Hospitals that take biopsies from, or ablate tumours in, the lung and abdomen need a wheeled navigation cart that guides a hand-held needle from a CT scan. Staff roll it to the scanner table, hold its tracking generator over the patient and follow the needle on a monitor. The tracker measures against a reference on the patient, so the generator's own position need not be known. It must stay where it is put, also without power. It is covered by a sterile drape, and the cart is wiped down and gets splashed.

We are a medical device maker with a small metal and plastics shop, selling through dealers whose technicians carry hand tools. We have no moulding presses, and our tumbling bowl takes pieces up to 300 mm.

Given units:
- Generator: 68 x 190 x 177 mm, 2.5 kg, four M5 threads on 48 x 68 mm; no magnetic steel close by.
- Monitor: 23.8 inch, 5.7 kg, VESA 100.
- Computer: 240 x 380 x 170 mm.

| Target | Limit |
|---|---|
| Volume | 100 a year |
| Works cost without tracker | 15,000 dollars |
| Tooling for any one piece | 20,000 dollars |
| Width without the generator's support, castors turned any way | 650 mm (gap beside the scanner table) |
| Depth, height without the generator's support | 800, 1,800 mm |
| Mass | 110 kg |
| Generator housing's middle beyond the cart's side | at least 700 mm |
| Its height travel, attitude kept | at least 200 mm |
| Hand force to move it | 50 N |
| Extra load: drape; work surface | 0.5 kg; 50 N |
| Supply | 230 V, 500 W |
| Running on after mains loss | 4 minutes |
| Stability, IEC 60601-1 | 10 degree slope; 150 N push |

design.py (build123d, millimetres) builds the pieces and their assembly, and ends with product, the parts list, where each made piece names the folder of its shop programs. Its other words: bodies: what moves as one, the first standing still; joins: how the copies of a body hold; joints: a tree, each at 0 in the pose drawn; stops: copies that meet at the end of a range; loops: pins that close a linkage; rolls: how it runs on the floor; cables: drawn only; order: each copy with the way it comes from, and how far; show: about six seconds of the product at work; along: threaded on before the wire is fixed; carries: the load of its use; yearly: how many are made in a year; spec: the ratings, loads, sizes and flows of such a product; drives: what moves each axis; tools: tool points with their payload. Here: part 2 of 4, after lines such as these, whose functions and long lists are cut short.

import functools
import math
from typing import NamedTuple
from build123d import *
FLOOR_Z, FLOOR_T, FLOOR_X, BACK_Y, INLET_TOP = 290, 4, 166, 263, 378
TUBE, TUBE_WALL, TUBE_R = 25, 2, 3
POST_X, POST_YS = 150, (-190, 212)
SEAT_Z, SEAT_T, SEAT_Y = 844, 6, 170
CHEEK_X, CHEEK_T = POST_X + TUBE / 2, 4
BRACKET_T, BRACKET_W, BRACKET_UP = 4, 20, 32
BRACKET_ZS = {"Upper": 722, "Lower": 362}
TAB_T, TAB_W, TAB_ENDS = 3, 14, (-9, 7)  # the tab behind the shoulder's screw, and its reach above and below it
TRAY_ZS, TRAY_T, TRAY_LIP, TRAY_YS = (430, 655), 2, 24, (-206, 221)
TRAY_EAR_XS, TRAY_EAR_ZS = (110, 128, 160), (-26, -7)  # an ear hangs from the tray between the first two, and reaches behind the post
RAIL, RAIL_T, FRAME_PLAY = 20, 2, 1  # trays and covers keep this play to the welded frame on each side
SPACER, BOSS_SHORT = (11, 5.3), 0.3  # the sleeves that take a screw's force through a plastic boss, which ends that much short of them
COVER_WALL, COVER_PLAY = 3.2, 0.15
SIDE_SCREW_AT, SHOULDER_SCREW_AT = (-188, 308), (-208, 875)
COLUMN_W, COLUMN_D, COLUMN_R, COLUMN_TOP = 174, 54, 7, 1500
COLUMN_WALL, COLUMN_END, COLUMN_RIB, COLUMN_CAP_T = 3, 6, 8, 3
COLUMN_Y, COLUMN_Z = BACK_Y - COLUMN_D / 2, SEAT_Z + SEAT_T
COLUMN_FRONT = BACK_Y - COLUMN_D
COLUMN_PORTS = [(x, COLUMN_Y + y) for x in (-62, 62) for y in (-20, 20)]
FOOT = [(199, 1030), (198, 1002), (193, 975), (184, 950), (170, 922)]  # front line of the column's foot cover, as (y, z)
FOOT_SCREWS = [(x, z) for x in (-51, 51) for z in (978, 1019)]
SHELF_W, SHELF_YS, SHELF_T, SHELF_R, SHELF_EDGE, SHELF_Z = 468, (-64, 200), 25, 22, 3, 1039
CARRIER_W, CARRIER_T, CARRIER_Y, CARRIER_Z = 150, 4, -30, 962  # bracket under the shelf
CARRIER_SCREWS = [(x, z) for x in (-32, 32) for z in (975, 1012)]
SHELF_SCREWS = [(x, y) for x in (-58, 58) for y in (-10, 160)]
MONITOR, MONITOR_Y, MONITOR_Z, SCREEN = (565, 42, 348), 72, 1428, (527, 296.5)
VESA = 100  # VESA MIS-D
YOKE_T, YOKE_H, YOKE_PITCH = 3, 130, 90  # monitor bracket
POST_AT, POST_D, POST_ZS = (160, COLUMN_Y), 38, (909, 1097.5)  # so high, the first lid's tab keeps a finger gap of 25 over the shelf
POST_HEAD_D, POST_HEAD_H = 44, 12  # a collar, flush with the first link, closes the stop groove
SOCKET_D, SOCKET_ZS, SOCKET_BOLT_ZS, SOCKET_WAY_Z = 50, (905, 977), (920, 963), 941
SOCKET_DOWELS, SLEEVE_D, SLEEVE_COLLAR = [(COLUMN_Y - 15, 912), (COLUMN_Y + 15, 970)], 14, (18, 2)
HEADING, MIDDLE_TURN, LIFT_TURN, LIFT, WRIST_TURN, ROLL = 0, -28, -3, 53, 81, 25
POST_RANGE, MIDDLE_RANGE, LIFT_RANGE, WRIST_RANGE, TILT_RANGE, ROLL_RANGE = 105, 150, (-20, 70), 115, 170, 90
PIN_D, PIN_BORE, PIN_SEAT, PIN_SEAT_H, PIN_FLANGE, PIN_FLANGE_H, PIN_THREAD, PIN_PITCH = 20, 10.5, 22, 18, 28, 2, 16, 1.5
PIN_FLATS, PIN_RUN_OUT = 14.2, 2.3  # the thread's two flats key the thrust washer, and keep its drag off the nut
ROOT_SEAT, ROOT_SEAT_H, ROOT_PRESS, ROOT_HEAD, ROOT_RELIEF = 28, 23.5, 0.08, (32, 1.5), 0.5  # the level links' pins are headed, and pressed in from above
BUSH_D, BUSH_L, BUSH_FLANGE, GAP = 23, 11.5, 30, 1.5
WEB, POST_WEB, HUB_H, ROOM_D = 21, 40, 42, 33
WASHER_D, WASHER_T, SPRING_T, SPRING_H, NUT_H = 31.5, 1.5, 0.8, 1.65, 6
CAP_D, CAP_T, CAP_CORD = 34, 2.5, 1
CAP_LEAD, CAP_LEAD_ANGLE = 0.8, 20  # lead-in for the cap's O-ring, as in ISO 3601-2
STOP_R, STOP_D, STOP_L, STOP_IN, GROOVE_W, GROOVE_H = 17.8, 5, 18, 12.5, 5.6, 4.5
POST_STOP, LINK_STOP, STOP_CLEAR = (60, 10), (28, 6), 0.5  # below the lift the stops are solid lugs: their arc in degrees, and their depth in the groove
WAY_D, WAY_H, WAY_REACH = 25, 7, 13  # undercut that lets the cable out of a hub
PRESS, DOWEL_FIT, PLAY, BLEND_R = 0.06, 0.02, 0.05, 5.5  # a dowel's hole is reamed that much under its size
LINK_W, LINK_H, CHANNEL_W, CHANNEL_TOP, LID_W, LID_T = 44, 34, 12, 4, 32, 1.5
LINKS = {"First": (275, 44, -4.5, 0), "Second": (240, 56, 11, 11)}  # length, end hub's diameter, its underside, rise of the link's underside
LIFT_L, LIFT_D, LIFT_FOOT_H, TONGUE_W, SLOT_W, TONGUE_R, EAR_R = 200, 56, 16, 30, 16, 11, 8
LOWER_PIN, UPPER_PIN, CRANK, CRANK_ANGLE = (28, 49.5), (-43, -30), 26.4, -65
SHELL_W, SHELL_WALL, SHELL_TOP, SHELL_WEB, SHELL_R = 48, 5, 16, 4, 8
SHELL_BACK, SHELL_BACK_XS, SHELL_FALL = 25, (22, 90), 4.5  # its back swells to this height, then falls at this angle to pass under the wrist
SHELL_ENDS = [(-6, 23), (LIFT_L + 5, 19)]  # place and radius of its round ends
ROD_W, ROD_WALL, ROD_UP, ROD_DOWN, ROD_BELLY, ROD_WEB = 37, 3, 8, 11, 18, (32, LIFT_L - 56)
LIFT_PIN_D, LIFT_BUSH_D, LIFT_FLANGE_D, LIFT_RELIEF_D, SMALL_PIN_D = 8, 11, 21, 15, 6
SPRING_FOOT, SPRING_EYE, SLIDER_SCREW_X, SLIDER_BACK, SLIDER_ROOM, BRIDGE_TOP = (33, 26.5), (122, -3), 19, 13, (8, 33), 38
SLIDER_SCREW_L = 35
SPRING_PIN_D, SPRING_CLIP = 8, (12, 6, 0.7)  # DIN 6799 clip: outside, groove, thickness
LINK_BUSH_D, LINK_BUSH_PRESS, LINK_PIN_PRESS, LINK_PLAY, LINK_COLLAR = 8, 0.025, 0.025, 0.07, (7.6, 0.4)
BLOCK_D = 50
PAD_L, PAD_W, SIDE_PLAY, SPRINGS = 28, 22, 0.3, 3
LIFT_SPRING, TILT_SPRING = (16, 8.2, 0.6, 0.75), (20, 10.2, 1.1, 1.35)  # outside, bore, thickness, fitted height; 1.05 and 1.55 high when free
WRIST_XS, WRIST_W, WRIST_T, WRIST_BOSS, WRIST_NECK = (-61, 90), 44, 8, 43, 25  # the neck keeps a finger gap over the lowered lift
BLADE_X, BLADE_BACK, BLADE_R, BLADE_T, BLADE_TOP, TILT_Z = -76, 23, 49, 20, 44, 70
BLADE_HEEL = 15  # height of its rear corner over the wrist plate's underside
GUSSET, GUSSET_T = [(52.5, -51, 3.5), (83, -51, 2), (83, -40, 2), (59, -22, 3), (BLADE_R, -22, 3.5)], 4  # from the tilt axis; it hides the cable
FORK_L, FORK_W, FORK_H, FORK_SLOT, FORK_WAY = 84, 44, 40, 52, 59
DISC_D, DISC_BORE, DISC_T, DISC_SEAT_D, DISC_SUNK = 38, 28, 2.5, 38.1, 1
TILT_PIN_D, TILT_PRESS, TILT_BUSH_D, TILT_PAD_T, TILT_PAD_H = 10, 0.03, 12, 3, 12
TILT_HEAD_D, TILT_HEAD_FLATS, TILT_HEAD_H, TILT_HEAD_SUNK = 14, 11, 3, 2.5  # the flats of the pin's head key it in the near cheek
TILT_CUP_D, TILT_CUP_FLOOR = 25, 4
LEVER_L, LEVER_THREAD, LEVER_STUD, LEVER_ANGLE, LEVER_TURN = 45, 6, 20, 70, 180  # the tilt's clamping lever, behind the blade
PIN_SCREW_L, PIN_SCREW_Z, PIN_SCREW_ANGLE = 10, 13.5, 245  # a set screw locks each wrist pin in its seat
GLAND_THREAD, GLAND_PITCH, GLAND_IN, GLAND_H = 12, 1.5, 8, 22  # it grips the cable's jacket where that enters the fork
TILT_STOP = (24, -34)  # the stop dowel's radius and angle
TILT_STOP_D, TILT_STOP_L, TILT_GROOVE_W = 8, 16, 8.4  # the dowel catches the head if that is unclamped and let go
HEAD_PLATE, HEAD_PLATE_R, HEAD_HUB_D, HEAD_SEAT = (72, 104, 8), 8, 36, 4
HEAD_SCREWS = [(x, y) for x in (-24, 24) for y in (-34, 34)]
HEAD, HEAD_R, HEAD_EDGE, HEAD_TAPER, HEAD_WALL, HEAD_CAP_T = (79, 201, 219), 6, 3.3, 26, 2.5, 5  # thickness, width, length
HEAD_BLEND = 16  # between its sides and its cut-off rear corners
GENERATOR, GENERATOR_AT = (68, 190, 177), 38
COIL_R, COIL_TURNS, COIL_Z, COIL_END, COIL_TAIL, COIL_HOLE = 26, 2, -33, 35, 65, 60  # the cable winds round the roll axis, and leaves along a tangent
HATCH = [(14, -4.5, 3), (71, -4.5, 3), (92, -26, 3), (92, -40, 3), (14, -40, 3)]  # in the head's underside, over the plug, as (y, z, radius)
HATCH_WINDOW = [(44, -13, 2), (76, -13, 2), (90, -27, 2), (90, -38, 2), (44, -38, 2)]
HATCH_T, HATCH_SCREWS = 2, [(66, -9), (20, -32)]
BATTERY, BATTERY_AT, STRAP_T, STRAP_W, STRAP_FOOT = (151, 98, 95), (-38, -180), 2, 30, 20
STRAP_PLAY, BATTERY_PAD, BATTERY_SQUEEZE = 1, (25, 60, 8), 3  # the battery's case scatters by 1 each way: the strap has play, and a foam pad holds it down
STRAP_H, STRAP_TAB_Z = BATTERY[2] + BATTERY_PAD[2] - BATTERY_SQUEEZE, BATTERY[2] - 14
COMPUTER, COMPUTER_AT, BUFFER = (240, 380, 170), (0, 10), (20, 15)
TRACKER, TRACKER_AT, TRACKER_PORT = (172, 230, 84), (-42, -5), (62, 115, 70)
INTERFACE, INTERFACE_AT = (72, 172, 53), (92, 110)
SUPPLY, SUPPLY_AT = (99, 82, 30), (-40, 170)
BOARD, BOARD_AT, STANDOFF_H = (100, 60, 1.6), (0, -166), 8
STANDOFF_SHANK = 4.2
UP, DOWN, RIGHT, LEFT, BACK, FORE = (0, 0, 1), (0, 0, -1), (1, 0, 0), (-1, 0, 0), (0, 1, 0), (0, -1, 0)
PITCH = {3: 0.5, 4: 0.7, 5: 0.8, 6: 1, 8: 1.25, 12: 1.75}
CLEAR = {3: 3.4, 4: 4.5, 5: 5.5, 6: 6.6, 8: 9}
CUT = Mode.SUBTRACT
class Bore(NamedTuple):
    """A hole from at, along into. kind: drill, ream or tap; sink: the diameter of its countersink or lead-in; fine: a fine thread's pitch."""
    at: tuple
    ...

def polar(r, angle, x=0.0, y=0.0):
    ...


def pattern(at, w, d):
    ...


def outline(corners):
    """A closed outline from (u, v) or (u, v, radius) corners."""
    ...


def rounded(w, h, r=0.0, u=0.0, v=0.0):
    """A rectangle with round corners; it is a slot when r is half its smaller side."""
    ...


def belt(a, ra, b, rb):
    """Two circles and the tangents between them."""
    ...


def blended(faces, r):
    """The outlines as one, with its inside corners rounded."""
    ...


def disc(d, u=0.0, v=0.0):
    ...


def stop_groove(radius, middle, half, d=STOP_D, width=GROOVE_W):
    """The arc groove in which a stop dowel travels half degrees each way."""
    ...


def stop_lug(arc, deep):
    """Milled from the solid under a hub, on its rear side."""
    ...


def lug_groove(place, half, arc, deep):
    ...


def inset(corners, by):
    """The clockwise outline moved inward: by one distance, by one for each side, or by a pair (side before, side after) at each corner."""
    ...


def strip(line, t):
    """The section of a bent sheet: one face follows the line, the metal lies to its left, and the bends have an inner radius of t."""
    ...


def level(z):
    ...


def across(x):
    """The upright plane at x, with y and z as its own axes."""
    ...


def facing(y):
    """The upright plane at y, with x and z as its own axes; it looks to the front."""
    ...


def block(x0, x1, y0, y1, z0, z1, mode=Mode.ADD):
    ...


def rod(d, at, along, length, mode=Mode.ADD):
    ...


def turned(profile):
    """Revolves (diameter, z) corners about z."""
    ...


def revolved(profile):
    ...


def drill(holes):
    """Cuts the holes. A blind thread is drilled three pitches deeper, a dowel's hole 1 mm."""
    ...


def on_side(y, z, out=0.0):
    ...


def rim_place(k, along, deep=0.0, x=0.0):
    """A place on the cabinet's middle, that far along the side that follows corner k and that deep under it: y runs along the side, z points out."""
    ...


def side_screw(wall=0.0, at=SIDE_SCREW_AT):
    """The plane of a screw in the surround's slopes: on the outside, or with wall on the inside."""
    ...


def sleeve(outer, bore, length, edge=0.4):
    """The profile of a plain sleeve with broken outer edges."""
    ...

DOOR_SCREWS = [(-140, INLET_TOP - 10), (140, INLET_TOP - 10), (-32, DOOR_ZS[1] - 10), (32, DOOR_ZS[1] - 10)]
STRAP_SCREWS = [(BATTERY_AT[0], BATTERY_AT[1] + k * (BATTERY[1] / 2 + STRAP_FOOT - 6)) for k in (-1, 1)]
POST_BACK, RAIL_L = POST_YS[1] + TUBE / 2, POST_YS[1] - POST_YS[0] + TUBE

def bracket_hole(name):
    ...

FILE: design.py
def side_bracket(name):
    heel, tip = (on_side(0, BRACKET_ZS[name] + up, -COVER_WALL) for up in (0, BRACKET_UP))
    with BuildPart() as p:
        extrude(Plane.XZ * strip([(CHEEK_X, heel.Z), (heel.X, heel.Z), (tip.X, tip.Z)], BRACKET_T), BRACKET_W / 2, both=True)
        drill([bracket_hole(name)])
    return p.part


def make_upper_bracket():
    return side_bracket("Upper")


def make_lower_bracket():
    return side_bracket("Lower")


def tab_plane():
    """At the shoulder's screw, inside the right surround: x points out of the cart's side, and the screw lies in its x-z plane."""
    inside = side_screw(COVER_WALL, SHOULDER_SCREW_AT)
    return Plane(inside.origin, RIGHT, (0, inside.z_dir.Y, inside.z_dir.Z))


def tab_hole():
    out = side_screw(0, SHOULDER_SCREW_AT).z_dir.X
    return Bore((0, 0, 0), (-out, 0, -math.sqrt(1 - out ** 2)), 4, TAB_T, "tap")


def make_shoulder_tab():
    x, _, z = tab_hole().into
    knee, tip = ((-z * reach, x * reach) for reach in TAB_ENDS)
    with BuildPart() as p:
        extrude(Plane.XZ * strip([tip, knee, (CHEEK_X + CHEEK_T - tab_plane().origin.X, knee[1])], TAB_T), TAB_W / 2, both=True)
        drill([tab_hole()])
    return p.part


RAIL_X = POST_X - TUBE / 2
TRAY_X = RAIL_X - RAIL_T - FRAME_PLAY
BUFFERS = pattern(COMPUTER_AT, 200, 320)
TRACKER_SCREWS = pattern(TRACKER_AT, 140, 190)
INTERFACE_SCREWS = pattern(INTERFACE_AT, 0, 150)[:2]
SUPPLY_SCREWS = pattern(SUPPLY_AT, 74, 62)
BOARD_HOLES = pattern((0, 0), BOARD[0] - 10, BOARD[1] - 10)
BOARD_SCREWS = [(BOARD_AT[0] + x, BOARD_AT[1] + y) for x, y in BOARD_HOLES]


def make_tray():
    """Its lips slide on two rails until its ears meet the rear posts. One hole pattern serves both trays; z = 0 is the top."""
    (y0, y1), (root, neck, tip), (low, high), back = TRAY_YS, TRAY_EAR_XS, TRAY_EAR_ZS, POST_BACK + TRAY_T
    with BuildPart() as ears:
        extrude(across(root) * strip([(back, low), (back, 0), (y1, 0)], TRAY_T), neck - root)
        extrude(facing(back) * outline([(root, low), (tip, low, 3), (tip, high, 3), (root, high)]), TRAY_T)
        extrude(facing(back) * rounded(7, 5, 2.5, POST_X, (low + high) / 2), TRAY_T, mode=CUT)
        mirror(about=Plane.YZ)
    with BuildPart() as p:
        extrude(facing(y1) * strip([(TRAY_X, -TRAY_LIP), (TRAY_X, 0), (-TRAY_X, 0), (-TRAY_X, -TRAY_LIP)], TRAY_T), y1 - y0)
        add(ears.part)
        extrude([rounded(70, 12, 6, x, y) for x in (-45, 45) for y in range(-72, 61, 26)], -TRAY_T, mode=CUT)
        for places, d in ((BUFFERS, CLEAR[6]), (TRACKER_SCREWS + INTERFACE_SCREWS, CLEAR[4]), (SUPPLY_SCREWS, CLEAR[3]), (BOARD_SCREWS, STANDOFF_SHANK)):
            drill([Bore((*at, 0), DOWN, d, TRAY_T) for at in places])
    return p.part


def make_battery_strap():
    """A cross: two legs go down to the floor, and two tabs hold the battery's ends."""
    x, y, h = BATTERY[0] / 2 + STRAP_PLAY, BATTERY[1] / 2 + STRAP_PLAY, STRAP_H
    with BuildPart() as p:
        line = [(-y - STRAP_FOOT - 2, 0), (-y, 0), (-y, h), (y, h), (y, 0), (y + STRAP_FOOT + 2, 0)]
        extrude(across(0) * strip(line, STRAP_T), STRAP_W / 2, both=True)
        extrude(Plane.XZ * strip([(-x, STRAP_TAB_Z), (-x, h), (x, h), (x, STRAP_TAB_Z)], STRAP_T), STRAP_W / 2, both=True)
        drill([Bore((0, at[1] - BATTERY_AT[1], 0), UP, CLEAR[4], STRAP_T) for at in STRAP_SCREWS])
    return p.part


# ---- Column, shelf and monitor mount

YOKE_SCREW_ZS = [MONITOR_Z + k * YOKE_PITCH / 2 for k in (-1, 1)]
MONITOR_BACK = MONITOR_Y + MONITOR[1]
MONITOR_WAY_D, MONITOR_WAY_Z = 44, MONITOR_Z - 95  # its grommet passes an IEC 60320 C13 plug


def column_section():
    """The extrusion: thick ends, ribs for the screws of shelf and door, and four screw ports."""
    with BuildSketch() as hollow:
        RectangleRounded(COLUMN_W - 2 * COLUMN_END, COLUMN_D - 2 * COLUMN_WALL, 3)
        with Locations([(x, y - COLUMN_Y) for x, y in COLUMN_PORTS]):
            RectangleRounded(12, 12, 4, mode=CUT)
        with Locations([(x, k * (COLUMN_RIB - COLUMN_D / 2 - 5)) for x, _ in CARRIER_SCREWS[::2] for k in (-1, 1)]):
            RectangleRounded(14, 10, 2, mode=CUT)
    with BuildSketch() as sketch:
        with Locations((0, COLUMN_Y)):
            RectangleRounded(COLUMN_W, COLUMN_D, COLUMN_R)
            add(hollow.sketch, mode=CUT)
        with Locations(COLUMN_PORTS):
            Circle((6 - PITCH[6]) / 2, mode=CUT)
    return sketch.sketch.face()


def column_holes():
    x = COLUMN_W / 2
    holes = [Bore((*at, z), way, 6, 16, "tap", True) for at in COLUMN_PORTS for z, way in ((COLUMN_Z, UP), (COLUMN_TOP, DOWN))]
    holes += [Bore((u, COLUMN_FRONT, z), BACK, 6, COLUMN_RIB, "tap") for u, z in CARRIER_SCREWS]
    holes += [Bore((k * x, COLUMN_Y, z), (-k, 0, 0), 6, COLUMN_END, "tap") for k in (-1, 1) for z in YOKE_SCREW_ZS]
    holes += [Bore((k * x, COLUMN_Y, z), (-k, 0, 0), d, COLUMN_END) for k, d in ((1, CLEAR[8]), (-1, 16)) for z in SOCKET_BOLT_ZS]
    holes += [Bore((u, BACK_Y, z), FORE, 4, COLUMN_RIB, "tap") for u, z in DOOR_SCREWS[2:]]
    holes += [Bore((x, *at), LEFT, 6.1, COLUMN_END) for at in SOCKET_DOWELS]
    return holes + [Bore((x, COLUMN_Y, SOCKET_WAY_Z), LEFT, SLEEVE_D, COLUMN_END), Bore((0, COLUMN_FRONT, MONITOR_WAY_Z), BACK, MONITOR_WAY_D, COLUMN_WALL)]


def make_column():
    with BuildPart() as p:
        extrude(level(COLUMN_Z) * column_section(), COLUMN_TOP - COLUMN_Z)
        drill(column_holes())
    return p.part


def make_column_cap():
    with BuildPart() as p:
        extrude(rounded(COLUMN_W, COLUMN_D, COLUMN_R, 0, COLUMN_Y), COLUMN_CAP_T)
        drill([Bore((*at, 0), UP, CLEAR[6], COLUMN_CAP_T) for at in COLUMN_PORTS])
    return p.part


def carrier_holes():
    return [Bore((x, COLUMN_FRONT - CARRIER_T, z), BACK, 3, CARRIER_T, "tap") for x, z in FOOT_SCREWS]


def make_shelf_bracket():
    with BuildPart() as p:
        extrude(across(0) * strip([(COLUMN_FRONT, CARRIER_Z), (COLUMN_FRONT, SHELF_Z), (CARRIER_Y, SHELF_Z)], CARRIER_T), CARRIER_W / 2, both=True)
        drill([Bore((x, COLUMN_FRONT, z), FORE, CLEAR[6], CARRIER_T) for x, z in CARRIER_SCREWS] + carrier_holes())
        drill([Bore((*at, SHELF_Z), DOWN, CLEAR[5], CARRIER_T) for at in SHELF_SCREWS])
    return p.part


FOOT_SEAT_Y = COLUMN_FRONT - CARRIER_T - 2.5  # where the foot cover's screws bear


def foot_section(wall):
    """The foot cover seen from the side: it flares forward and follows the deck; with wall, the room inside, open below."""
    front, deck = [(y + wall, z) for y, z in FOOT], rim_place(1, 122, -1).origin
    with BuildSketch() as sketch:
        with BuildLine():
            Spline(*front)
            Polyline(front[-1], (front[-1][0] - 4 * wall, FOOT[-1][1] - 10 * wall) if wall else (deck.Y, deck.Z), (COLUMN_FRONT + wall, deck.Z + 10 - 10 * wall), (COLUMN_FRONT + wall, FOOT[0][1]), front[0])
        make_face()
    return sketch.sketch.face()


def make_foot_cover():
    with BuildPart() as p:
        extrude(across(0) * foot_section(0), COLUMN_W / 2, both=True)
        block(-COLUMN_W, COLUMN_W, COLUMN_FRONT - 0.3, BACK_Y, SEAT_Z, SHELF_Z, CUT)
        extrude(across(0) * foot_section(2.5), COLUMN_W / 2 - 3, both=True, mode=CUT)
        for x, z in FOOT_SCREWS:
            rod(13, (x, COLUMN_FRONT - CARRIER_T, z), FORE, 5 if z > 1000 else 10)
            rod(8, (x, FOOT_SEAT_Y, z), FORE, 20, CUT)
            rod(CLEAR[3] + 0.2, (x, FOOT_SEAT_Y, z), BACK, 5, CUT)
        extrude(facing(COLUMN_FRONT) * rounded(12, 20, 6, 0, FOOT[0][1]), 20, mode=CUT)  # the notch in its top edge
    return p.part


SHELF_POCKETS = [(k * 150, sum(SHELF_YS) / 2, 128, 224) for k in (-1, 1)]
SHELF_POCKET_H = 17


def shelf_holes():
    return [Bore((*at, 0), UP, 6, 12, blind=True) for at in SHELF_SCREWS]


def make_shelf():
    with BuildPart() as p:
        extrude(rounded(SHELF_W, SHELF_YS[1] - SHELF_YS[0], SHELF_R, 0, sum(SHELF_YS) / 2), SHELF_T)
        fillet(p.faces().sort_by(Axis.Z)[-1].edges(), SHELF_EDGE)
        extrude([rounded(w, d, 12, x, y) for x, y, w, d in SHELF_POCKETS], SHELF_POCKET_H, mode=CUT)
        drill(shelf_holes())
    return p.part


def make_monitor_bracket():
    x, y = COLUMN_W / 2 + YOKE_T, COLUMN_Y + 16
    with BuildPart() as p:
        extrude(level(MONITOR_Z) * strip([(-x, y), (-x, MONITOR_BACK), (x, MONITOR_BACK), (x, y)], YOKE_T), YOKE_H / 2, both=True)
        drill([Bore((u, MONITOR_BACK, z), BACK, CLEAR[4], YOKE_T) for u, z in pattern((0, MONITOR_Z), VESA, VESA)])
        drill([Bore((k * x, COLUMN_Y, z), (-k, 0, 0), CLEAR[6], YOKE_T) for k in (-1, 1) for z in YOKE_SCREW_ZS])
    return p.part


# ---- Arm: post and swivels

SET_SCREW_ZS = (SOCKET_ZS[0] + 16, SOCKET_ZS[1] - 14)


def socket_holes():
    x = COLUMN_W / 2
    holes = [Bore((x, COLUMN_Y, z), RIGHT, 8, 18, "tap", True) for z in SOCKET_BOLT_ZS]
    holes += [Bore((POST_AT[0], COLUMN_Y + SOCKET_D / 2, z), FORE, 6, (SOCKET_D - POST_D) / 2 + 1, "tap") for z in SET_SCREW_ZS]
    holes += [Bore((x, *at), RIGHT, 6 - DOWEL_FIT, 8.5, "ream", True) for at in SOCKET_DOWELS]
    way = Bore((x, COLUMN_Y, SOCKET_WAY_Z), RIGHT, SLEEVE_D, POST_AT[0] - x - POST_D / 2 + 2)
    return holes + [way, way._replace(d=SLEEVE_COLLAR[0] + 0.5, depth=SLEEVE_COLLAR[1] + 0.2, blind=True)]


# Lines the cable's way from the column into the post; its collar is shut in between column and socket
SLEEVE_L = POST_AT[0] - (COLUMN_W + ROOM_D) / 2 + 3  # from the column's side to the inside of the post
CABLE_SLEEVE = [(10.6, -SLEEVE_L), (SLEEVE_D - 0.2, -SLEEVE_L), (SLEEVE_D - 0.2, 0), (SLEEVE_COLLAR[0], 0), SLEEVE_COLLAR, (SLEEVE_D - 0.2, SLEEVE_COLLAR[1]),
                (SLEEVE_D - 0.2, 16), (9, 16), (9, 0.8 - SLEEVE_L)]


def make_cable_sleeve():
    return revolved(CABLE_SLEEVE)


def make_post_socket():
    x, r = COLUMN_W / 2, SOCKET_D / 2
    with BuildPart() as p:
        with BuildSketch(level(SOCKET_ZS[0])):
            with Locations(((x + POST_AT[0]) / 2, COLUMN_Y)):
                Rectangle(POST_AT[0] - x, SOCKET_D)
            with Locations(POST_AT):
                Circle(r)
        extrude(amount=SOCKET_ZS[1] - SOCKET_ZS[0])
        drill([Bore((*POST_AT, SOCKET_ZS[1]), DOWN, POST_D, SOCKET_ZS[1] - POST_ZS[0], blind=True, sink=POST_D + 1)] + socket_holes())  # 38 H8
    return p.part


POST_H = POST_ZS[1] - POST_ZS[0]
POST = [(ROOM_D, -POST_H), (POST_D - 1.2, -POST_H), (POST_D - PLAY, 0.6 - POST_H), (POST_D - PLAY, -POST_HEAD_H - 3), (POST_HEAD_D, -POST_HEAD_H), (POST_HEAD_D, -0.4), (POST_HEAD_D - 0.8, 0),
        (BUSH_D + 1, 0), (BUSH_D, -0.5), (BUSH_D, -POST_WEB), (ROOM_D, -POST_WEB)]
# The cable's way, and the holes in which the set screws' dog points key the post
POST_HOLES = [Bore((-POST_D / 2, 0, SOCKET_WAY_Z - POST_ZS[1]), RIGHT, SLEEVE_D + 0.5, 5), *(Bore((0, POST_D / 2, z - POST_ZS[1]), FORE, 4.2, 3) for z in SET_SCREW_ZS)]


def make_post():
    with BuildPart() as p:
        turned(POST)
        lug_groove(Rot(0, 0, HEADING), POST_RANGE, *POST_STOP)
        drill(POST_HOLES)
    return p.part


def stack(web):
    """The undersides of the lower bush, the thrust washer, the disc spring and the nut."""
    bush = -web - 2 * GAP
    return bush, bush - WASHER_T, bush - WASHER_T - SPRING_H, bush - WASHER_T - SPRING_H - NUT_H


def pin_profile(web):
    """Hollow swivel pin: M16 x 1.5 thread, journal, flange and pressed end; both mouths of the cable's bore are chamfered."""
    shoulder, end, top = stack(web)[0] + 0.4, stack(web)[3] - 0.25, PIN_SEAT_H - 1
    return [(PIN_BORE + 1.2, end), (PIN_THREAD - 2.2, end), (PIN_THREAD, end + 1.1), (PIN_THREAD, shoulder),
            (PIN_D - 1, shoulder), (PIN_D - PLAY, shoulder + 0.5), (PIN_D - PLAY, 0), (PIN_FLANGE, 0), (PIN_FLANGE, PIN_FLANGE_H),
            (PIN_SEAT + PRESS, PIN_FLANGE_H), (PIN_SEAT + PRESS, top - 1), (PIN_SEAT - 0.8, top), (PIN_BORE + 2, top), (PIN_BORE, top - 1), (PIN_BORE, end + 0.6)]


def root_pin_profile(web):
    """The same thread and journal under a long seat, and a head that keeps the link on."""
    lower, (head, t) = pin_profile(web), ROOT_HEAD
    top = ROOT_SEAT_H + t
    return [*lower[:7], (ROOT_SEAT - 0.5, 0), (ROOT_SEAT + ROOT_PRESS, 0.7), (ROOT_SEAT + ROOT_PRESS, ROOT_SEAT_H), (head, ROOT_SEAT_H), (head, top),
            (PIN_BORE + 2, top), (PIN_BORE, top - 1), lower[-1]]


def hollow_pin(profile):
    with BuildPart() as p:
        turned(profile)
        extrude([level(profile[3][1]) * rounded(PIN_D, 4, 0, 0, k * (PIN_FLATS / 2 + 2)) for k in (-1, 1)], -PIN_D, mode=CUT)
    return p.part


def make_swivel_pin():
    return hollow_pin(pin_profile(WEB))


def make_wrist_pin():  # the same, in a steel that isn't magnetic, as it lies by the field generator
    return hollow_pin(pin_profile(WEB))


def make_post_pin():
    return hollow_pin(root_pin_profile(POST_WEB))


def make_middle_pin():
    return hollow_pin(root_pin_profile(WEB))


def make_thrust_washer():
    with BuildPart() as p:
        extrude(disc(WASHER_D), WASHER_T)
        with BuildSketch():
            Circle(PIN_THREAD / 2 + 0.15)
            Rectangle(PIN_D, PIN_FLATS + 0.2, mode=Mode.INTERSECT)
        extrude(amount=WASHER_T, mode=CUT)
    return p.part


# An O-ring, squeezed by a fifth, holds the cap in its hub; a suction cup lifts it out.
HUB_CAP = [(0, 0), (CAP_D - 0.1, 0), (CAP_D - 0.1, 0.6), (CAP_D - 1.6 * CAP_CORD, 0.6), (CAP_D - 1.6 * CAP_CORD, CAP_T - 0.6), (CAP_D - 0.1, CAP_T - 0.6), (CAP_D - 0.1, CAP_T), (0, CAP_T)]


def make_hub_cap():
    with BuildPart() as p:
        turned(HUB_CAP)
    return p.part


def pin_seat(blind=False):
    """Seat of a flanged swivel pin, upward from z = 0."""
    return Bore((0, 0, PIN_FLANGE_H), UP, PIN_SEAT, PIN_SEAT_H - PIN_FLANGE_H, "ream", blind, PIN_SEAT + 1.2)


DOWEL_SEAT = Bore((STOP_R, 0, 0), UP, STOP_D - DOWEL_FIT, STOP_IN, "ream", True)


def flange_recess():
    rod(PIN_FLANGE + 0.4, (0, 0, 0), UP, PIN_FLANGE_H, CUT)


def bush_seat(x, top):
    return Bore((x, 0, top), DOWN, BUSH_D, WEB, "ream", sink=BUSH_D + 1)


def capped_room(x, face, way, depth, toward):
    """The room at a hub's end: a bore, the seat of its cap with the O-ring's lead-in, and an undercut toward the cable's channel."""
    rod(ROOM_D, (x, 0, face), (0, 0, way), depth, CUT)
    rod(CAP_D, (x, 0, face), (0, 0, way), CAP_T, CUT)
    add(Solid.make_cone(CAP_D / 2 + CAP_LEAD * math.tan(math.radians(CAP_LEAD_ANGLE)), CAP_D / 2, CAP_LEAD, Plane((x, 0, face), z_dir=(0, 0, way))), mode=CUT)
    extrude(level(face + way * (CAP_T + 1)) * rounded(WAY_D + WAY_REACH, WAY_D, WAY_D / 2, x + toward * WAY_REACH / 2), way * WAY_H, mode=CUT)


# ---- Arm: level links

def link_span(name):
    """Where the cable channel begins and ends."""
    length, hub = LINKS[name][:2]
    return LINK_W / 2 + 1, length - min(hub / 2 + 1, 23)


def lid_plane(name):
    """The link's underside, from its root hub to its end hub; z points into the link."""
    length, hub, _, rise = LINKS[name]
    return Plane((LINK_W / 2, 0, 0), (length - hub / 2 - LINK_W / 2, 0, rise), Vector(-rise, 0, length - hub / 2 - LINK_W / 2))


def lid_length(name):
    length, hub = LINKS[name][:2]
    return length - hub / 2 - LINK_W / 2 - 8


def lid_screws(name):
    return [(4 + u, v) for u, v in ((14, 10.5), (lid_length(name) / 2, -10.5), (lid_length(name) - 14, 10.5))]


def link_holes(name):
    length, _, under, _ = LINKS[name]
    plane = lid_plane(name)
    screws = [Bore(tuple(plane.from_local_coords((*at, LID_T))), tuple(plane.z_dir), 3, 8, "tap", True) for at in lid_screws(name)]
    return [Bore((0, 0, ROOT_SEAT_H), DOWN, ROOT_SEAT, ROOT_SEAT_H, "ream", sink=ROOT_SEAT + 1), bush_seat(length, under + HUB_H), *screws]


def link(name, stop):
    length, hub, under, rise = LINKS[name]
    start, end = link_span(name)
    with BuildPart() as p:
        bar = rounded(length + LINK_W, LINK_W, LINK_W / 2, length / 2)
        extrude(blended([bar, disc(hub, length)], 2 * BLEND_R) if hub > LINK_W else bar, LINK_H)
        if rise:
            extrude(Plane.XZ * outline([(LINK_W / 2, 0), (length - hub / 2, rise), (length + hub, rise), (length + hub, 0)]), hub, both=True, mode=CUT)
        rod(hub, (length, 0, under), UP, HUB_H)
        extrude(rounded(end - start, CHANNEL_W, CHANNEL_W / 2, (start + end) / 2), LINK_H - CHANNEL_TOP, mode=CUT)
        extrude(lid_plane(name) * rounded(lid_length(name) + 0.6, LID_W + 0.6, 5.3, 4 + lid_length(name) / 2), LID_T, mode=CUT)
        rod(BUSH_FLANGE + 0.4, (0, 0, 0), UP, ROOT_RELIEF, CUT)
        stop_lug(*stop)
        capped_room(0, LINK_H, -1, LINK_H - ROOT_SEAT_H, 1)
        capped_room(length, under, 1, HUB_H - WEB, -1)
        lug_groove(Pos(length, 0, under + HUB_H), MIDDLE_RANGE, *LINK_STOP)
        drill(link_holes(name))
    return p.part


def make_first_link():
    return link("First", POST_STOP)


def make_second_link():
    return link("Second", LINK_STOP)


def lid_holes(name):
    return [Bore((*at, 0), UP, CLEAR[3], LID_T) for at in lid_screws(name)]


def link_lid(name, tab):
    end = 4 + lid_length(name)
    with BuildPart() as p:
        extrude(rounded(lid_length(name) - tab, LID_W, 5, 4 + (lid_length(name) - tab) / 2), LID_T)
        if tab:  # a finger tab, bent down
            extrude(Plane.XZ * strip([(end - tab - 1, 0), (end - LID_T - 1, 0), (end - LID_T - 1, -10)], LID_T), 6, both=True)
        drill(lid_holes(name))
    return p.part


def make_first_lid():
    return link_lid("First", 6)


def make_second_lid():
    return link_lid("Second", 0)

# ---- Arm: lifting link

LOWER_EAR, UPPER_EAR = polar(CRANK, CRANK_ANGLE, *LOWER_PIN), polar(CRANK, CRANK_ANGLE, *UPPER_PIN)
SHELL_IN = SHELL_W / 2 - SHELL_WALL


def tongue_holes(pin, ear):
    return [Bore((x, -TONGUE_W / 2, z), BACK, d, TONGUE_W, "ream", sink=d + 0.8) for (x, z), d in ((pin, LIFT_BUSH_D), (ear, SMALL_PIN_D))]


def lift_base_holes():
    screw = Bore((SLIDER_SCREW_X, 0, BRIDGE_TOP), DOWN, 6.2, SLIDER_SCREW_L + 1, blind=True)
    return [pin_seat(blind=True)] + tongue_holes(LOWER_PIN, LOWER_EAR) + [screw, Bore((0, 0, BRIDGE_TOP), DOWN, 10, BRIDGE_TOP - PIN_SEAT_H, sink=11.2)]


def make_lift_base():
    r, (x, z) = LIFT_D / 2, LOWER_PIN
    with BuildPart() as p:
        back = [(x - TONGUE_R, z), (x - TONGUE_R, 41, BLEND_R), (-8, BRIDGE_TOP, 10), (-19, LIFT_FOOT_H, BLEND_R), (-23, LIFT_FOOT_H), (-23, 0)]
        tongue = outline([(36, 0, 6), (LOWER_EAR[0] + EAR_R - 0.3, LOWER_EAR[1] - 2), (x, z), *back])
        extrude([Plane.XZ * face for face in (tongue, belt(LOWER_PIN, TONGUE_R, LOWER_EAR, EAR_R))], TONGUE_W / 2, both=True)
        extrude(blended([disc(LIFT_D), rounded(30, TONGUE_W, 0, 15)], BLEND_R), LIFT_FOOT_H)
        block(-r, 2 * r, -SLOT_W / 2, SLOT_W / 2, BRIDGE_TOP, 2 * z, CUT)
        extrude(across(SLIDER_BACK) * rounded(SLOT_W, SLIDER_ROOM[1] - SLIDER_ROOM[0], 4.5, 0, sum(SLIDER_ROOM) / 2), LIFT_D, mode=CUT)
        extrude(level(SPRING_FOOT[1]) * rounded(LIFT_D, SLOT_W, 4.5, SLIDER_SCREW_X + 5 + LIFT_D / 2), z, mode=CUT)
        flange_recess()
        stop_lug(*LINK_STOP)
        drill(lift_base_holes())
    return p.part


def wrist_block_holes():
    return [bush_seat(0, 0)] + tongue_holes(UPPER_PIN, UPPER_EAR)


def make_wrist_block():
    """z = 0 is its top."""
    x, z = UPPER_PIN
    with BuildPart() as p:
        neck = outline([(0, z + TONGUE_R), (x, z + TONGUE_R), (x, z), (UPPER_EAR[0], -HUB_H), (0, -HUB_H)])
        extrude(Plane.XZ * blended([neck, belt(UPPER_PIN, TONGUE_R, UPPER_EAR, EAR_R)], BLEND_R), TONGUE_W / 2, both=True)
        extrude(level(-HUB_H) * blended([disc(BLOCK_D), rounded(30, TONGUE_W, 0, -15)], BLEND_R), HUB_H + z + TONGUE_R)
        rod(BLOCK_D, (0, 0, 0), DOWN, HUB_H)
        extrude(rounded(60, SLOT_W, 6, -52), -2 * HUB_H, mode=CUT)
        capped_room(0, -HUB_H, 1, HUB_H - WEB, -1)
        extrude(stop_groove(STOP_R, 0, WRIST_RANGE), -GROOVE_H, mode=CUT)
        drill(wrist_block_holes())
    return p.part


def shell_holes():
    eye = Bore((SPRING_EYE[0], SHELL_W / 2, SPRING_EYE[1]), FORE, SPRING_PIN_D, SHELL_W, "ream", sink=SPRING_PIN_D + 0.6)
    return [eye, *(Bore((x, -SHELL_IN, 0), FORE, LIFT_PIN_D, SHELL_WALL, "ream") for x in (0, LIFT_L))]


def pad_outline(play=0.0, x=0.0):
    return rounded(PAD_L - play, PAD_W - play, PAD_W / 2, x)


SHELL_WEB_XS = (-2, LIFT_L - 6)


def make_lift_shell():
    """The upper link: a channel, open below, with its lower pin at the origin."""
    (a, ra), (b, rb) = SHELL_ENDS
    section = outline([(-SHELL_W / 2, -3 * ra), (-SHELL_W / 2, 0, SHELL_R), (SHELL_W / 2, 0, SHELL_R), (SHELL_W / 2, -3 * ra)])
    with BuildPart() as p:
        extrude(Plane.XZ * belt((a, SHELL_TOP - ra), ra, (b, SHELL_TOP - rb), rb), SHELL_W / 2, both=True)
        extrude(Plane.XZ * outline([(a, 0), (a - 6, SHELL_TOP - 1.5), (SHELL_BACK_XS[0], SHELL_BACK, 60), (b, SHELL_BACK), (b, 0)]), SHELL_W / 2, both=True)
        for fall in (0, SHELL_FALL):
            extrude(Pos(SHELL_BACK_XS[1], 0, SHELL_BACK) * Rot(0, fall, 0) * (Plane.YZ * section), LIFT_L, both=True, mode=Mode.INTERSECT)
        block(-2 * ra, 2 * LIFT_L, -SHELL_IN, SHELL_IN, -3 * ra, SHELL_TOP - SHELL_WEB, CUT)
        extrude(rounded(SHELL_BACK_XS[1] - SHELL_BACK_XS[0], 2 * SHELL_IN, 9, sum(SHELL_BACK_XS) / 2), SHELL_BACK - SHELL_WALL, mode=CUT)
        extrude([rounded(80, 2 * SHELL_IN, 6, x + k * 40) for x, k in zip(SHELL_WEB_XS, (-1, 1))], 2 * SHELL_TOP, mode=CUT)
        extrude([facing(SHELL_W / 2) * pad_outline(0, x) for x in (0, LIFT_L)], SHELL_WALL, mode=CUT)
        drill(shell_holes())
    return p.part


def lower_link_holes():
    return [Bore((x, -ROD_W / 2, 0), BACK, LINK_BUSH_D, ROD_W, "ream", sink=LINK_BUSH_D + 0.6) for x in (0, LIFT_L)]


def make_lower_link():
    """A bellied channel, open above; its floor stops short of both ends."""
    half = ROD_W / 2 - ROD_WALL
    with BuildPart() as p:
        extrude(Plane.XZ * rounded(LIFT_L + ROD_UP + ROD_DOWN, ROD_UP + ROD_DOWN, ROD_DOWN, LIFT_L / 2, (ROD_UP - ROD_DOWN) / 2), ROD_W / 2, both=True)
        extrude(Plane.XZ * outline([(0, 0), (0, -ROD_DOWN), (26, -ROD_BELLY, 40), (LIFT_L - 26, -ROD_BELLY, 40), (LIFT_L, -ROD_DOWN), (LIFT_L, 0)]), ROD_W / 2, both=True)
        block(-20, LIFT_L + 20, -half, half, ROD_WALL - ROD_BELLY, 2 * ROD_UP, CUT)
        extrude([rounded(120, 2 * half, 6, x + k * 60) for x, k in zip(ROD_WEB, (-1, 1))], -2 * ROD_BELLY, mode=CUT)
        drill(lower_link_holes())
    return p.part


# Pressing closes the bush's reamed bore by 0.02 at most, which leaves 0.05 on the pin. The pin's collar is shut in between ear and bush.
LINK_BUSH = [(SMALL_PIN_D + 0.6, 0), (LINK_BUSH_D - 0.5, 0), (LINK_BUSH_D + LINK_BUSH_PRESS, 0.4), (LINK_BUSH_D + LINK_BUSH_PRESS, ROD_WALL), (SMALL_PIN_D, ROD_WALL), (SMALL_PIN_D, 0.3)]
LINK_PIN_IN, LINK_PIN_OUT = (TONGUE_W - SLOT_W) / 2 - 0.1, (ROD_W - TONGUE_W) / 2
LINK_PIN = [(0, -LINK_PIN_IN), (SMALL_PIN_D - 0.5, -LINK_PIN_IN), (SMALL_PIN_D + LINK_PIN_PRESS, 0.4 - LINK_PIN_IN), (SMALL_PIN_D + LINK_PIN_PRESS, 0), (LINK_COLLAR[0], 0), LINK_COLLAR,
            (SMALL_PIN_D - LINK_PLAY, LINK_COLLAR[1]), (SMALL_PIN_D - LINK_PLAY, LINK_PIN_OUT - 0.3), (SMALL_PIN_D - 0.6, LINK_PIN_OUT), (0, LINK_PIN_OUT)]


def make_link_bush():
    return revolved(LINK_BUSH)


def make_link_pin():
    return revolved(LINK_PIN)


# It carries the gas spring and the stop rollers through both walls, between its head and a clip; the spring's 450 N bend it with 96 MPa.
SPRING_GROOVE = (-SHELL_W - 0.25, -SHELL_W - 0.3 - SPRING_CLIP[2])
SPRING_PIN_L = SHELL_W + 3
SPRING_PIN = [(0, 1.5), (11, 1.5), (12, 1), (12, 0), (SPRING_PIN_D - 0.04, 0), (SPRING_PIN_D - 0.04, SPRING_GROOVE[0]), *((SPRING_CLIP[1], z) for z in SPRING_GROOVE),
              (SPRING_PIN_D - 0.04, SPRING_GROOVE[1]), (SPRING_PIN_D - 0.04, 0.4 - SPRING_PIN_L), (SPRING_PIN_D - 0.8, -SPRING_PIN_L), (0, -SPRING_PIN_L)]
SPRING_PIN_CENTRE = 2.5  # its centre hole


def make_spring_pin():
    return revolved([*SPRING_PIN[:-1], (SPRING_PIN_CENTRE, -SPRING_PIN_L), (0, SPRING_PIN_CENTRE / 2 / math.tan(math.radians(30)) - SPRING_PIN_L)])


LIFT_PAD_T = SHELL_WALL + SIDE_PLAY
LIFT_PAD_HOLE = Bore((0, 0, LIFT_PAD_T), DOWN, LIFT_PIN_D, LIFT_PAD_T, "ream", sink=LIFT_PIN_D + 0.6)


def make_lift_pad():
    with BuildPart() as p:
        extrude(pad_outline(PLAY), LIFT_PAD_T)
        drill([LIFT_PAD_HOLE])
    return p.part


# The screw draws its washer tight on the pin's end, which squeezes the springs by 0.9 to 375 N. The four flanges then hold 2.7 N m;
# the gas spring leaves 0.9 N m at most, with or without the drape, and 0.1 of wear costs a tenth of the hold.
LIFT_PIN_L = SHELL_W + SPRINGS * LIFT_SPRING[3]
LIFT_PIN = [(0, 1.5), (12, 1.5), (13, 1), (13, 0), (LIFT_PIN_D - 0.04, 0), (LIFT_PIN_D - 0.04, 0.3 - LIFT_PIN_L), (LIFT_PIN_D - 0.6, -LIFT_PIN_L), (0, -LIFT_PIN_L)]
LIFT_PIN_HOLE = Bore((0, 0, -LIFT_PIN_L), UP, 5, 13, "tap", True)


def make_lift_pin():
    with BuildPart() as p:
        turned(LIFT_PIN)
        drill([LIFT_PIN_HOLE])
    return p.part


FRICTION_H = SHELL_IN - (TONGUE_W + SIDE_PLAY) / 2
LIFT_BUSH = [(LIFT_PIN_D + 0.05, FRICTION_H - 0.5), (LIFT_RELIEF_D, FRICTION_H - 0.5), (LIFT_RELIEF_D, FRICTION_H), (LIFT_FLANGE_D, FRICTION_H), (LIFT_FLANGE_D, 0),
             (LIFT_BUSH_D + 0.06, 0), (LIFT_BUSH_D + 0.06, -6), (LIFT_BUSH_D - 0.6, -6.5), (LIFT_PIN_D + 0.05, -6.5)]


def make_lift_bush():  # its thick flange is the lift's friction washer
    with BuildPart() as p:
        turned(LIFT_BUSH)
    return p.part


# The lower link closes on these rollers at both ends of the lift's range.
STOP_ROLLER_D = 2 * (CRANK * math.sin(math.radians(LIFT_RANGE[0] - CRANK_ANGLE)) - ROD_UP + SPRING_EYE[1])
STOP_ROLLER = sleeve(round(STOP_ROLLER_D, 2), SPRING_PIN_D + 0.1, SHELL_IN - 3.4)


def make_stop_roller():
    with BuildPart() as p:
        turned(STOP_ROLLER)
    return p.part


SLIDER_W, SLIDER_H = SLOT_W - 0.3, 12


def slider_holes():
    return [Bore((0, -SLIDER_W / 2, 0), BACK, SMALL_PIN_D - DOWEL_FIT, SLIDER_W, "ream"), Bore((SLIDER_SCREW_X - SPRING_FOOT[0], 0, 0), DOWN, 6, SLIDER_H, "tap")]


def make_slider():
    back = SLIDER_BACK + 0.05 - SPRING_FOOT[0]
    with BuildPart() as p:
        extrude(Plane.XZ * outline([(back, -SLIDER_H), (-4, -SLIDER_H, 4), (5.5, -4, 4), (5.5, 5.5, 5), (-5.5, 5.5, 2), (-5.5, 0, 3), (back, 0)]), SLIDER_W / 2, both=True)
        extrude(rounded(30, 6.8, 3, 7.5), 2 * SLIDER_H, both=True, mode=CUT)
        drill(slider_holes())
    return p.part


# ---- Wrist and head

BLADE_SCREWS = [(BLADE_X + x, 0) for x in (24, 41)]


def pin_screw_hole(outside, angle):
    return Bore((*polar(outside, angle), PIN_SCREW_Z), (*polar(-1, angle), 0), 4, outside - PIN_SEAT / 2, "tap")


def wrist_plate_holes():
    cable_way = Bore((0, 0, PIN_SEAT_H), UP, 14, WRIST_NECK + WRIST_T - PIN_SEAT_H)
    return [pin_screw_hole(WRIST_BOSS / 2, PIN_SCREW_ANGLE), pin_seat(blind=True), DOWEL_SEAT, cable_way] + [Bore((*at, WRIST_NECK), UP, CLEAR[6], WRIST_T, sink=13.5) for at in BLADE_SCREWS]


def make_wrist_plate():
    with BuildPart() as p:
        extrude(level(WRIST_NECK) * outline([(WRIST_XS[0], -WRIST_W / 2, 12), (WRIST_XS[0], WRIST_W / 2, 12), (WRIST_XS[1], WRIST_W / 2, 20), (WRIST_XS[1], -WRIST_W / 2, 20)]), WRIST_T)
        rod(WRIST_BOSS, (0, 0, 0), UP, WRIST_NECK + WRIST_T / 2)
        flange_recess()
        drill(wrist_plate_holes())
    return p.part


BLADE_FOOT = WRIST_T - TILT_Z


def blade_holes():
    bush = Bore((0, BLADE_T / 2 - DISC_SUNK, 0), FORE, TILT_BUSH_D, BLADE_T - DISC_SUNK, "ream", sink=TILT_BUSH_D + 0.8)
    return [bush, *(Bore((x - BLADE_X, 0, BLADE_FOOT), UP, 6, 14, "tap", True) for x, _ in BLADE_SCREWS)]


def make_blade():
    """The wrist's upright, with the tilt axis at its origin. Behind the wrist plate its underside rises, to clear the lowered lift."""
    with BuildPart() as p:
        with BuildSketch(Plane.XZ):
            with BuildLine():
                nose = (math.sqrt(BLADE_R ** 2 - BLADE_TOP ** 2), BLADE_TOP)
                FilletPolyline(nose, (-BLADE_BACK, BLADE_TOP), (-BLADE_BACK, BLADE_HEEL - TILT_Z), (WRIST_XS[0] - BLADE_X, BLADE_FOOT), radius=4)
                Polyline((WRIST_XS[0] - BLADE_X, BLADE_FOOT), (BLADE_R, BLADE_FOOT), (BLADE_R, 0))
                RadiusArc(nose, (BLADE_R, 0), BLADE_R)
            make_face()
        extrude(amount=BLADE_T / 2, both=True)
        extrude(facing(GUSSET_T - BLADE_T / 2) * outline([(BLADE_R - 5, BLADE_FOOT), (GUSSET[0][0], BLADE_FOOT), *GUSSET, (BLADE_R, 0)]), GUSSET_T)
        extrude([facing(k * BLADE_T / 2) * disc(DISC_SEAT_D) for k in (-1, 1)], DISC_SUNK, both=True, mode=CUT)
        extrude(facing(-BLADE_T / 2) * stop_groove(TILT_STOP[0], TILT_STOP[1] + TILT_RANGE / 2, TILT_RANGE / 2, TILT_STOP_D, TILT_GROOVE_W), -GROOVE_H, mode=CUT)
        drill(blade_holes())
    return p.part


FORK_NEAR = BLADE_T / 2 - DISC_SUNK + DISC_T  # the slot's walls, from the blade's middle
FORK_FAR = FORK_NEAR + TILT_PAD_T + SIDE_PLAY
FORK_END = Plane((FORK_L, 0, 0), BACK, LEFT)  # the roll swivel: its z points into the fork


def fork_holes():
    cheek, y, (x, z) = FORK_W / 2 - FORK_NEAR, FORK_W / 2, polar(*TILT_STOP)
    holes = [Bore((0, TILT_HEAD_SUNK - y, 0), BACK, TILT_PIN_D, cheek - TILT_HEAD_SUNK, "ream"), Bore((x, -y, z), BACK, TILT_STOP_D - DOWEL_FIT, cheek, "ream")]
    holes += [h._replace(at=tuple(FORK_END.from_local_coords(h.at)), into=into) for h, into in ((pin_seat(blind=True), LEFT), (DOWEL_SEAT, LEFT), (pin_screw_hole(y, 180), BACK))]
    holes += [Bore((FORK_WAY, y, 0), FORE, GLAND_THREAD - GLAND_PITCH, y, blind=True), Bore((FORK_WAY, y, 0), FORE, GLAND_THREAD, GLAND_IN + 2.5, "tap", True, fine=GLAND_PITCH)]
    return holes + [Bore((FORK_L - PIN_SEAT_H, 0, 0), LEFT, 14, FORK_L - PIN_SEAT_H - FORK_SLOT)]


def tilt_head_pocket():
    return rounded(TILT_HEAD_D + 0.4, TILT_HEAD_FLATS + 0.1, 2.5)


def fork_slot():
    return rounded(2 * FORK_SLOT, FORK_NEAR + FORK_FAR, 5.5, 0, (FORK_FAR - FORK_NEAR) / 2)


def make_fork():
    with BuildPart() as p:
        with BuildSketch(Plane.XZ):
            Circle(FORK_H / 2)
            Rectangle(FORK_L, FORK_H, align=(Align.MIN, Align.CENTER))
        extrude(amount=FORK_W / 2, both=True)
        extrude(fork_slot(), FORK_H, both=True, mode=CUT)
        extrude(facing(FORK_W / 2) * pad_outline(), FORK_W / 2, mode=CUT)
        extrude(facing(-FORK_W / 2) * tilt_head_pocket(), -TILT_HEAD_SUNK, mode=CUT)
        rod(PIN_FLANGE + 0.4, (FORK_L, 0, 0), LEFT, PIN_FLANGE_H, CUT)
        drill(fork_holes())
    return p.part


FRICTION_DISC = [(DISC_BORE, 0), (DISC_D, 0), (DISC_D, DISC_T - 0.4), (DISC_D - 0.8, DISC_T), (DISC_BORE, DISC_T)]


def make_friction_disc():  # a lining, bonded into its seat in the blade
    return revolved(FRICTION_DISC)


TILT_PAD_HOLE = Bore((0, 0, TILT_PAD_H), DOWN, TILT_PIN_D, TILT_PAD_H, "ream", sink=TILT_PIN_D + 0.6)


def make_tilt_pad():
    with BuildPart() as p:
        extrude(disc(DISC_D), TILT_PAD_T)
        extrude(pad_outline(PLAY), TILT_PAD_H)
        drill([TILT_PAD_HOLE])
    return p.part


# The lever draws the cup onto the pad, which limits the springs to 870 N, and then clamps with 3 kN for 80 N of the hand: at a friction of 0.2
# the linings hold 20 N m against the draped head's 8, and the lever takes up their wear. Half a turn back the springs leave 1.1 N m of drag;
# one hand then tilts the head while the other, on the lever, keeps the wrist's height.
TILT_STACK = SPRINGS * TILT_SPRING[3]
TILT_PIN_L = FORK_W / 2 - TILT_HEAD_SUNK + FORK_NEAR + TILT_PAD_H + TILT_STACK - 1
TILT_SEAT_L = FORK_W / 2 - TILT_HEAD_SUNK - FORK_NEAR - 0.2  # pressed into the near cheek, the pin stays when the lever is taken off
TILT_PIN = [(0, TILT_HEAD_H), (TILT_HEAD_D - 1, TILT_HEAD_H), (TILT_HEAD_D, TILT_HEAD_H - 0.5), (TILT_HEAD_D, 0), (TILT_PIN_D + TILT_PRESS, 0), (TILT_PIN_D + TILT_PRESS, 0.5 - TILT_SEAT_L),
            (TILT_PIN_D - 0.04, -TILT_SEAT_L), (TILT_PIN_D - 0.04, 0.4 - TILT_PIN_L), (TILT_PIN_D - 0.8, -TILT_PIN_L), (0, -TILT_PIN_L)]
TILT_PIN_HOLE = Bore((0, 0, -TILT_PIN_L), UP, LEVER_THREAD, 18, "tap", True)
TILT_CUP_H = TILT_STACK + TILT_CUP_FLOOR
TILT_CUP = [(TILT_SPRING[0] + 0.4, 0), (TILT_CUP_D, 0), (TILT_CUP_D, TILT_CUP_H - 1), (TILT_CUP_D - 2, TILT_CUP_H), (CLEAR[LEVER_THREAD], TILT_CUP_H),
            (CLEAR[LEVER_THREAD], TILT_STACK), (TILT_SPRING[0] + 0.4, TILT_STACK)]


def make_tilt_pin():
    with BuildPart() as p:
        turned(TILT_PIN)
        extrude([rounded(TILT_HEAD_D, 4, 0, 0, k * (TILT_HEAD_FLATS / 2 + 2)) for k in (-1, 1)], TILT_HEAD_H, mode=CUT)
        drill([TILT_PIN_HOLE])
    return p.part


def make_tilt_cup():
    return revolved(TILT_CUP)


# The head's own axes: z along the roll axis toward the fork, y across the head, x through its thickness.

HEAD_PLATE_HOLES = [Bore((*at, -HEAD_SEAT), DOWN, CLEAR[5], HEAD_PLATE[2] - HEAD_SEAT) for at in HEAD_SCREWS]
PLUG_AT = polar(COIL_TAIL, COIL_END + 90, *polar(COIL_R, COIL_END))


def make_head_plate():
    t = HEAD_PLATE[2]
    with BuildPart() as p:
        extrude(rounded(*HEAD_PLATE[:2], HEAD_PLATE_R), -t)
        rod(HEAD_HUB_D, (0, 0, 0), DOWN, WEB)
        rod(COIL_HOLE - 0.6, (0, 0, 0), DOWN, t + HEAD_WALL)
        extrude([rounded(14, 9.5, 5, *at) for at in HEAD_SCREWS], -HEAD_SEAT, mode=CUT)
        extrude(stop_groove(STOP_R, 90, ROLL_RANGE), -GROOVE_H, mode=CUT)
        drill([bush_seat(0, 0), *HEAD_PLATE_HOLES])
    return p.part


def head_body(wall, end):
    """The head from its rear face at z = 0 down to end, with its rear corners cut off; with wall, the room inside."""
    r, shoulder = HEAD_BLEND - wall, HEAD_TAPER + HEAD_BLEND * math.tan(math.radians(22.5))
    blend = [(shoulder - back, 2 * (r - out)) for out, back in (polar(r, angle) for angle in (45, 30, 15, 0))]
    rows = [(wall, 2 * HEAD_TAPER - 1.2 * wall), *blend, (end, 0)]
    with BuildPart() as body:
        loft([level(-deep) * rounded(HEAD[0] - 2 * wall, HEAD[1] - 2 * wall - cut, HEAD_R - wall) for deep, cut in rows], ruled=True)
        fillet(body.faces().sort_by(Axis.Z)[-1].edges(), HEAD_EDGE - wall)
    return body.part


CAP_SCREWS = [(0, y) for y in (-60, 60)]


def head_bosses():
    """They locate the shell on the spacers, and carry none of the screws' force."""
    d, end = SPACER[0], BOSS_SHORT - GENERATOR_AT
    boss = revolved([(0, end), (d + 4.4, end), (d + 5, -HEAD_WALL, 1), (d + 8, -HEAD_WALL), (d + 8, -1), (0, -1)])
    return [Pos(at) * boss for at in HEAD_SCREWS]


def head_holes():
    return [Bore((0, 0, 0), DOWN, COIL_HOLE, HEAD_WALL, sink=COIL_HOLE + 1), *(Bore((*at, 0), DOWN, SPACER[0] + 0.5, GENERATOR_AT) for at in HEAD_SCREWS),
            *(Bore((-HEAD[0] / 2, *at), RIGHT, 2.3, 10) for at in HATCH_SCREWS)]


HEAD_UNDER = across(-HEAD[0] / 2)


def make_head_shell():
    with BuildPart() as p:
        add(head_body(0, HEAD[2]))
        add(head_body(HEAD_WALL, HEAD[2] + 1), mode=CUT)
        add(head_bosses())
        extrude(HEAD_UNDER.offset(HATCH_T) * outline(inset(HATCH, -2.5)), HEAD_WALL)
        extrude([HEAD_UNDER.offset(HATCH_T) * disc(7, *at) for at in HATCH_SCREWS], 8)
        extrude(HEAD_UNDER * outline(inset(HATCH, -0.3)), HATCH_T, mode=CUT)
        extrude(HEAD_UNDER * outline(HATCH_WINDOW), HATCH_T + HEAD_WALL, mode=CUT)
        drill(head_holes())
    return p.part


def make_head_hatch():
    with BuildPart() as p:
        extrude(outline(HATCH), HATCH_T)
        drill([Bore((*at, 0), UP, CLEAR[3], HATCH_T) for at in HATCH_SCREWS])
    return p.part


HEAD_SPACER = sleeve(*SPACER, GENERATOR_AT)


def make_head_spacer():
    return revolved(HEAD_SPACER)


def make_head_cap():
    """z = 0 lies on the shell's open end."""
    t, w = HEAD[:2]
    with BuildPart() as p:
        loft([level(z) * rounded(t - 2 * cut, w - 2 * cut, HEAD_R) for z, cut in ((0, -1), (-2.5, -1), (-HEAD_CAP_T, 1.5))], ruled=True)
        extrude(rounded(t - 2 * HEAD_WALL - 0.6, w - 2 * HEAD_WALL - 0.6, HEAD_R - HEAD_WALL), HEAD[2] - GENERATOR_AT - GENERATOR[2])
        for at in CAP_SCREWS:
            rod(8.2, (*at, -HEAD_CAP_T), UP, 3, CUT)
            rod(CLEAR[4], (*at, -HEAD_CAP_T), UP, 20, CUT)
    return p.part


# ---- Standard parts

def shank(d, length):
    return [(0, -length), (0.8 * d, -length), (d, 0.1 * d - length)]


def screw(profile, key, top):
    with BuildPart() as p:
        turned(profile)
        with BuildSketch(level(top)):
            RegularPolygon(key / 2, 6, major_radius=False)
        extrude(amount=-0.6 * key, mode=CUT)
    return p.part


KEY = {3: 2, 4: 2.5, 5: 3, 6: 4, 8: 5}


def cap_screw(d, length):  # ISO 4762
    head = {4: 7, 5: 8.5, 6: 10, 8: 13}[d]
    return screw([*shank(d, length), (d, 0), (head, 0), (head, 0.9 * d), (head - 0.2 * d, d), (0, d)], d - 1 - (d > 6), d)


def button_screw(d, length):  # ISO 7380
    head, h = {3: 5.7, 4: 7.6, 5: 9.5, 6: 10.5, 8: 14}[d], 0.55 * d
    return screw([*shank(d, length), (d, 0), (head, 0), (head, 0.2 * h), (0.8 * head, 0.7 * h), (0.48 * head, h), (0, h)], KEY[d], h)


def sunk_screw(d, length):  # ISO 10642
    return screw([*shank(d, length), (d, -0.62 * d), (2.24 * d, 0), (0, 0)], KEY[d], 0)


DOG = (4, 1.75)


def make_post_screw():  # ISO 4028 M6 x 8
    return screw([(0, -8), (DOG[0], -8), (DOG[0], DOG[1] - 8), (5, DOG[1] - 8), (6, DOG[1] - 7.5), (6, 0), (0, 0)], 3, 0)


def tapping_screw(d, length):
    return screw([(0, -length), (0.2 * d, -length), (d, 0.8 * d - length), (d, 0), (1.9 * d, 0), (1.9 * d, 0.48 * d), (1.24 * d, 0.83 * d), (0, 0.83 * d)], 0.6 * d, 0.83 * d)


def dowel(d, length):  # ISO 2338 and ISO 8734
    return revolved([(0, 0), (0.8 * d, 0), (d, 0.1 * d), (d, length - 0.1 * d), (0.8 * d, length), (0, length)])


def ring(outer, bore, length):
    return revolved([(bore, 0), (outer, 0), (outer, length), (bore, length)])


def nut(d, flats, h, collar=0.0):
    with BuildPart() as p:
        with BuildSketch():
            RegularPolygon(flats / 2, 6, major_radius=False)
        extrude(amount=h)
        if collar:
            rod(0.92 * flats, (0, 0, h), UP, collar)
        rod(d, (0, 0, 0), UP, h + collar, CUT)
    return p.part


def disc_spring(outer, bore, t, h):
    """As it sits, part pressed; its rim stands on z = 0."""
    return revolved([(outer, 0), (outer, t), (bore, h), (bore, h - t)])


def spring_stack(h):
    """Disc springs of that height, turn and turn about, upward from z = 0."""
    return [Pos(0, 0, (k + k % 2) * h) * Rot(180 * (k % 2), 0, 0) for k in range(SPRINGS)]


def make_swivel_bush():
    return revolved([(PIN_D + 0.04, GAP), (BUSH_FLANGE, GAP), (BUSH_FLANGE, 0), (BUSH_D, 0), (BUSH_D, GAP - BUSH_L), (PIN_D + 0.04, GAP - BUSH_L)])


def make_cap_ring():
    with BuildPart() as p:
        Torus((CAP_D - CAP_CORD) / 2, CAP_CORD / 2)
    return p.part
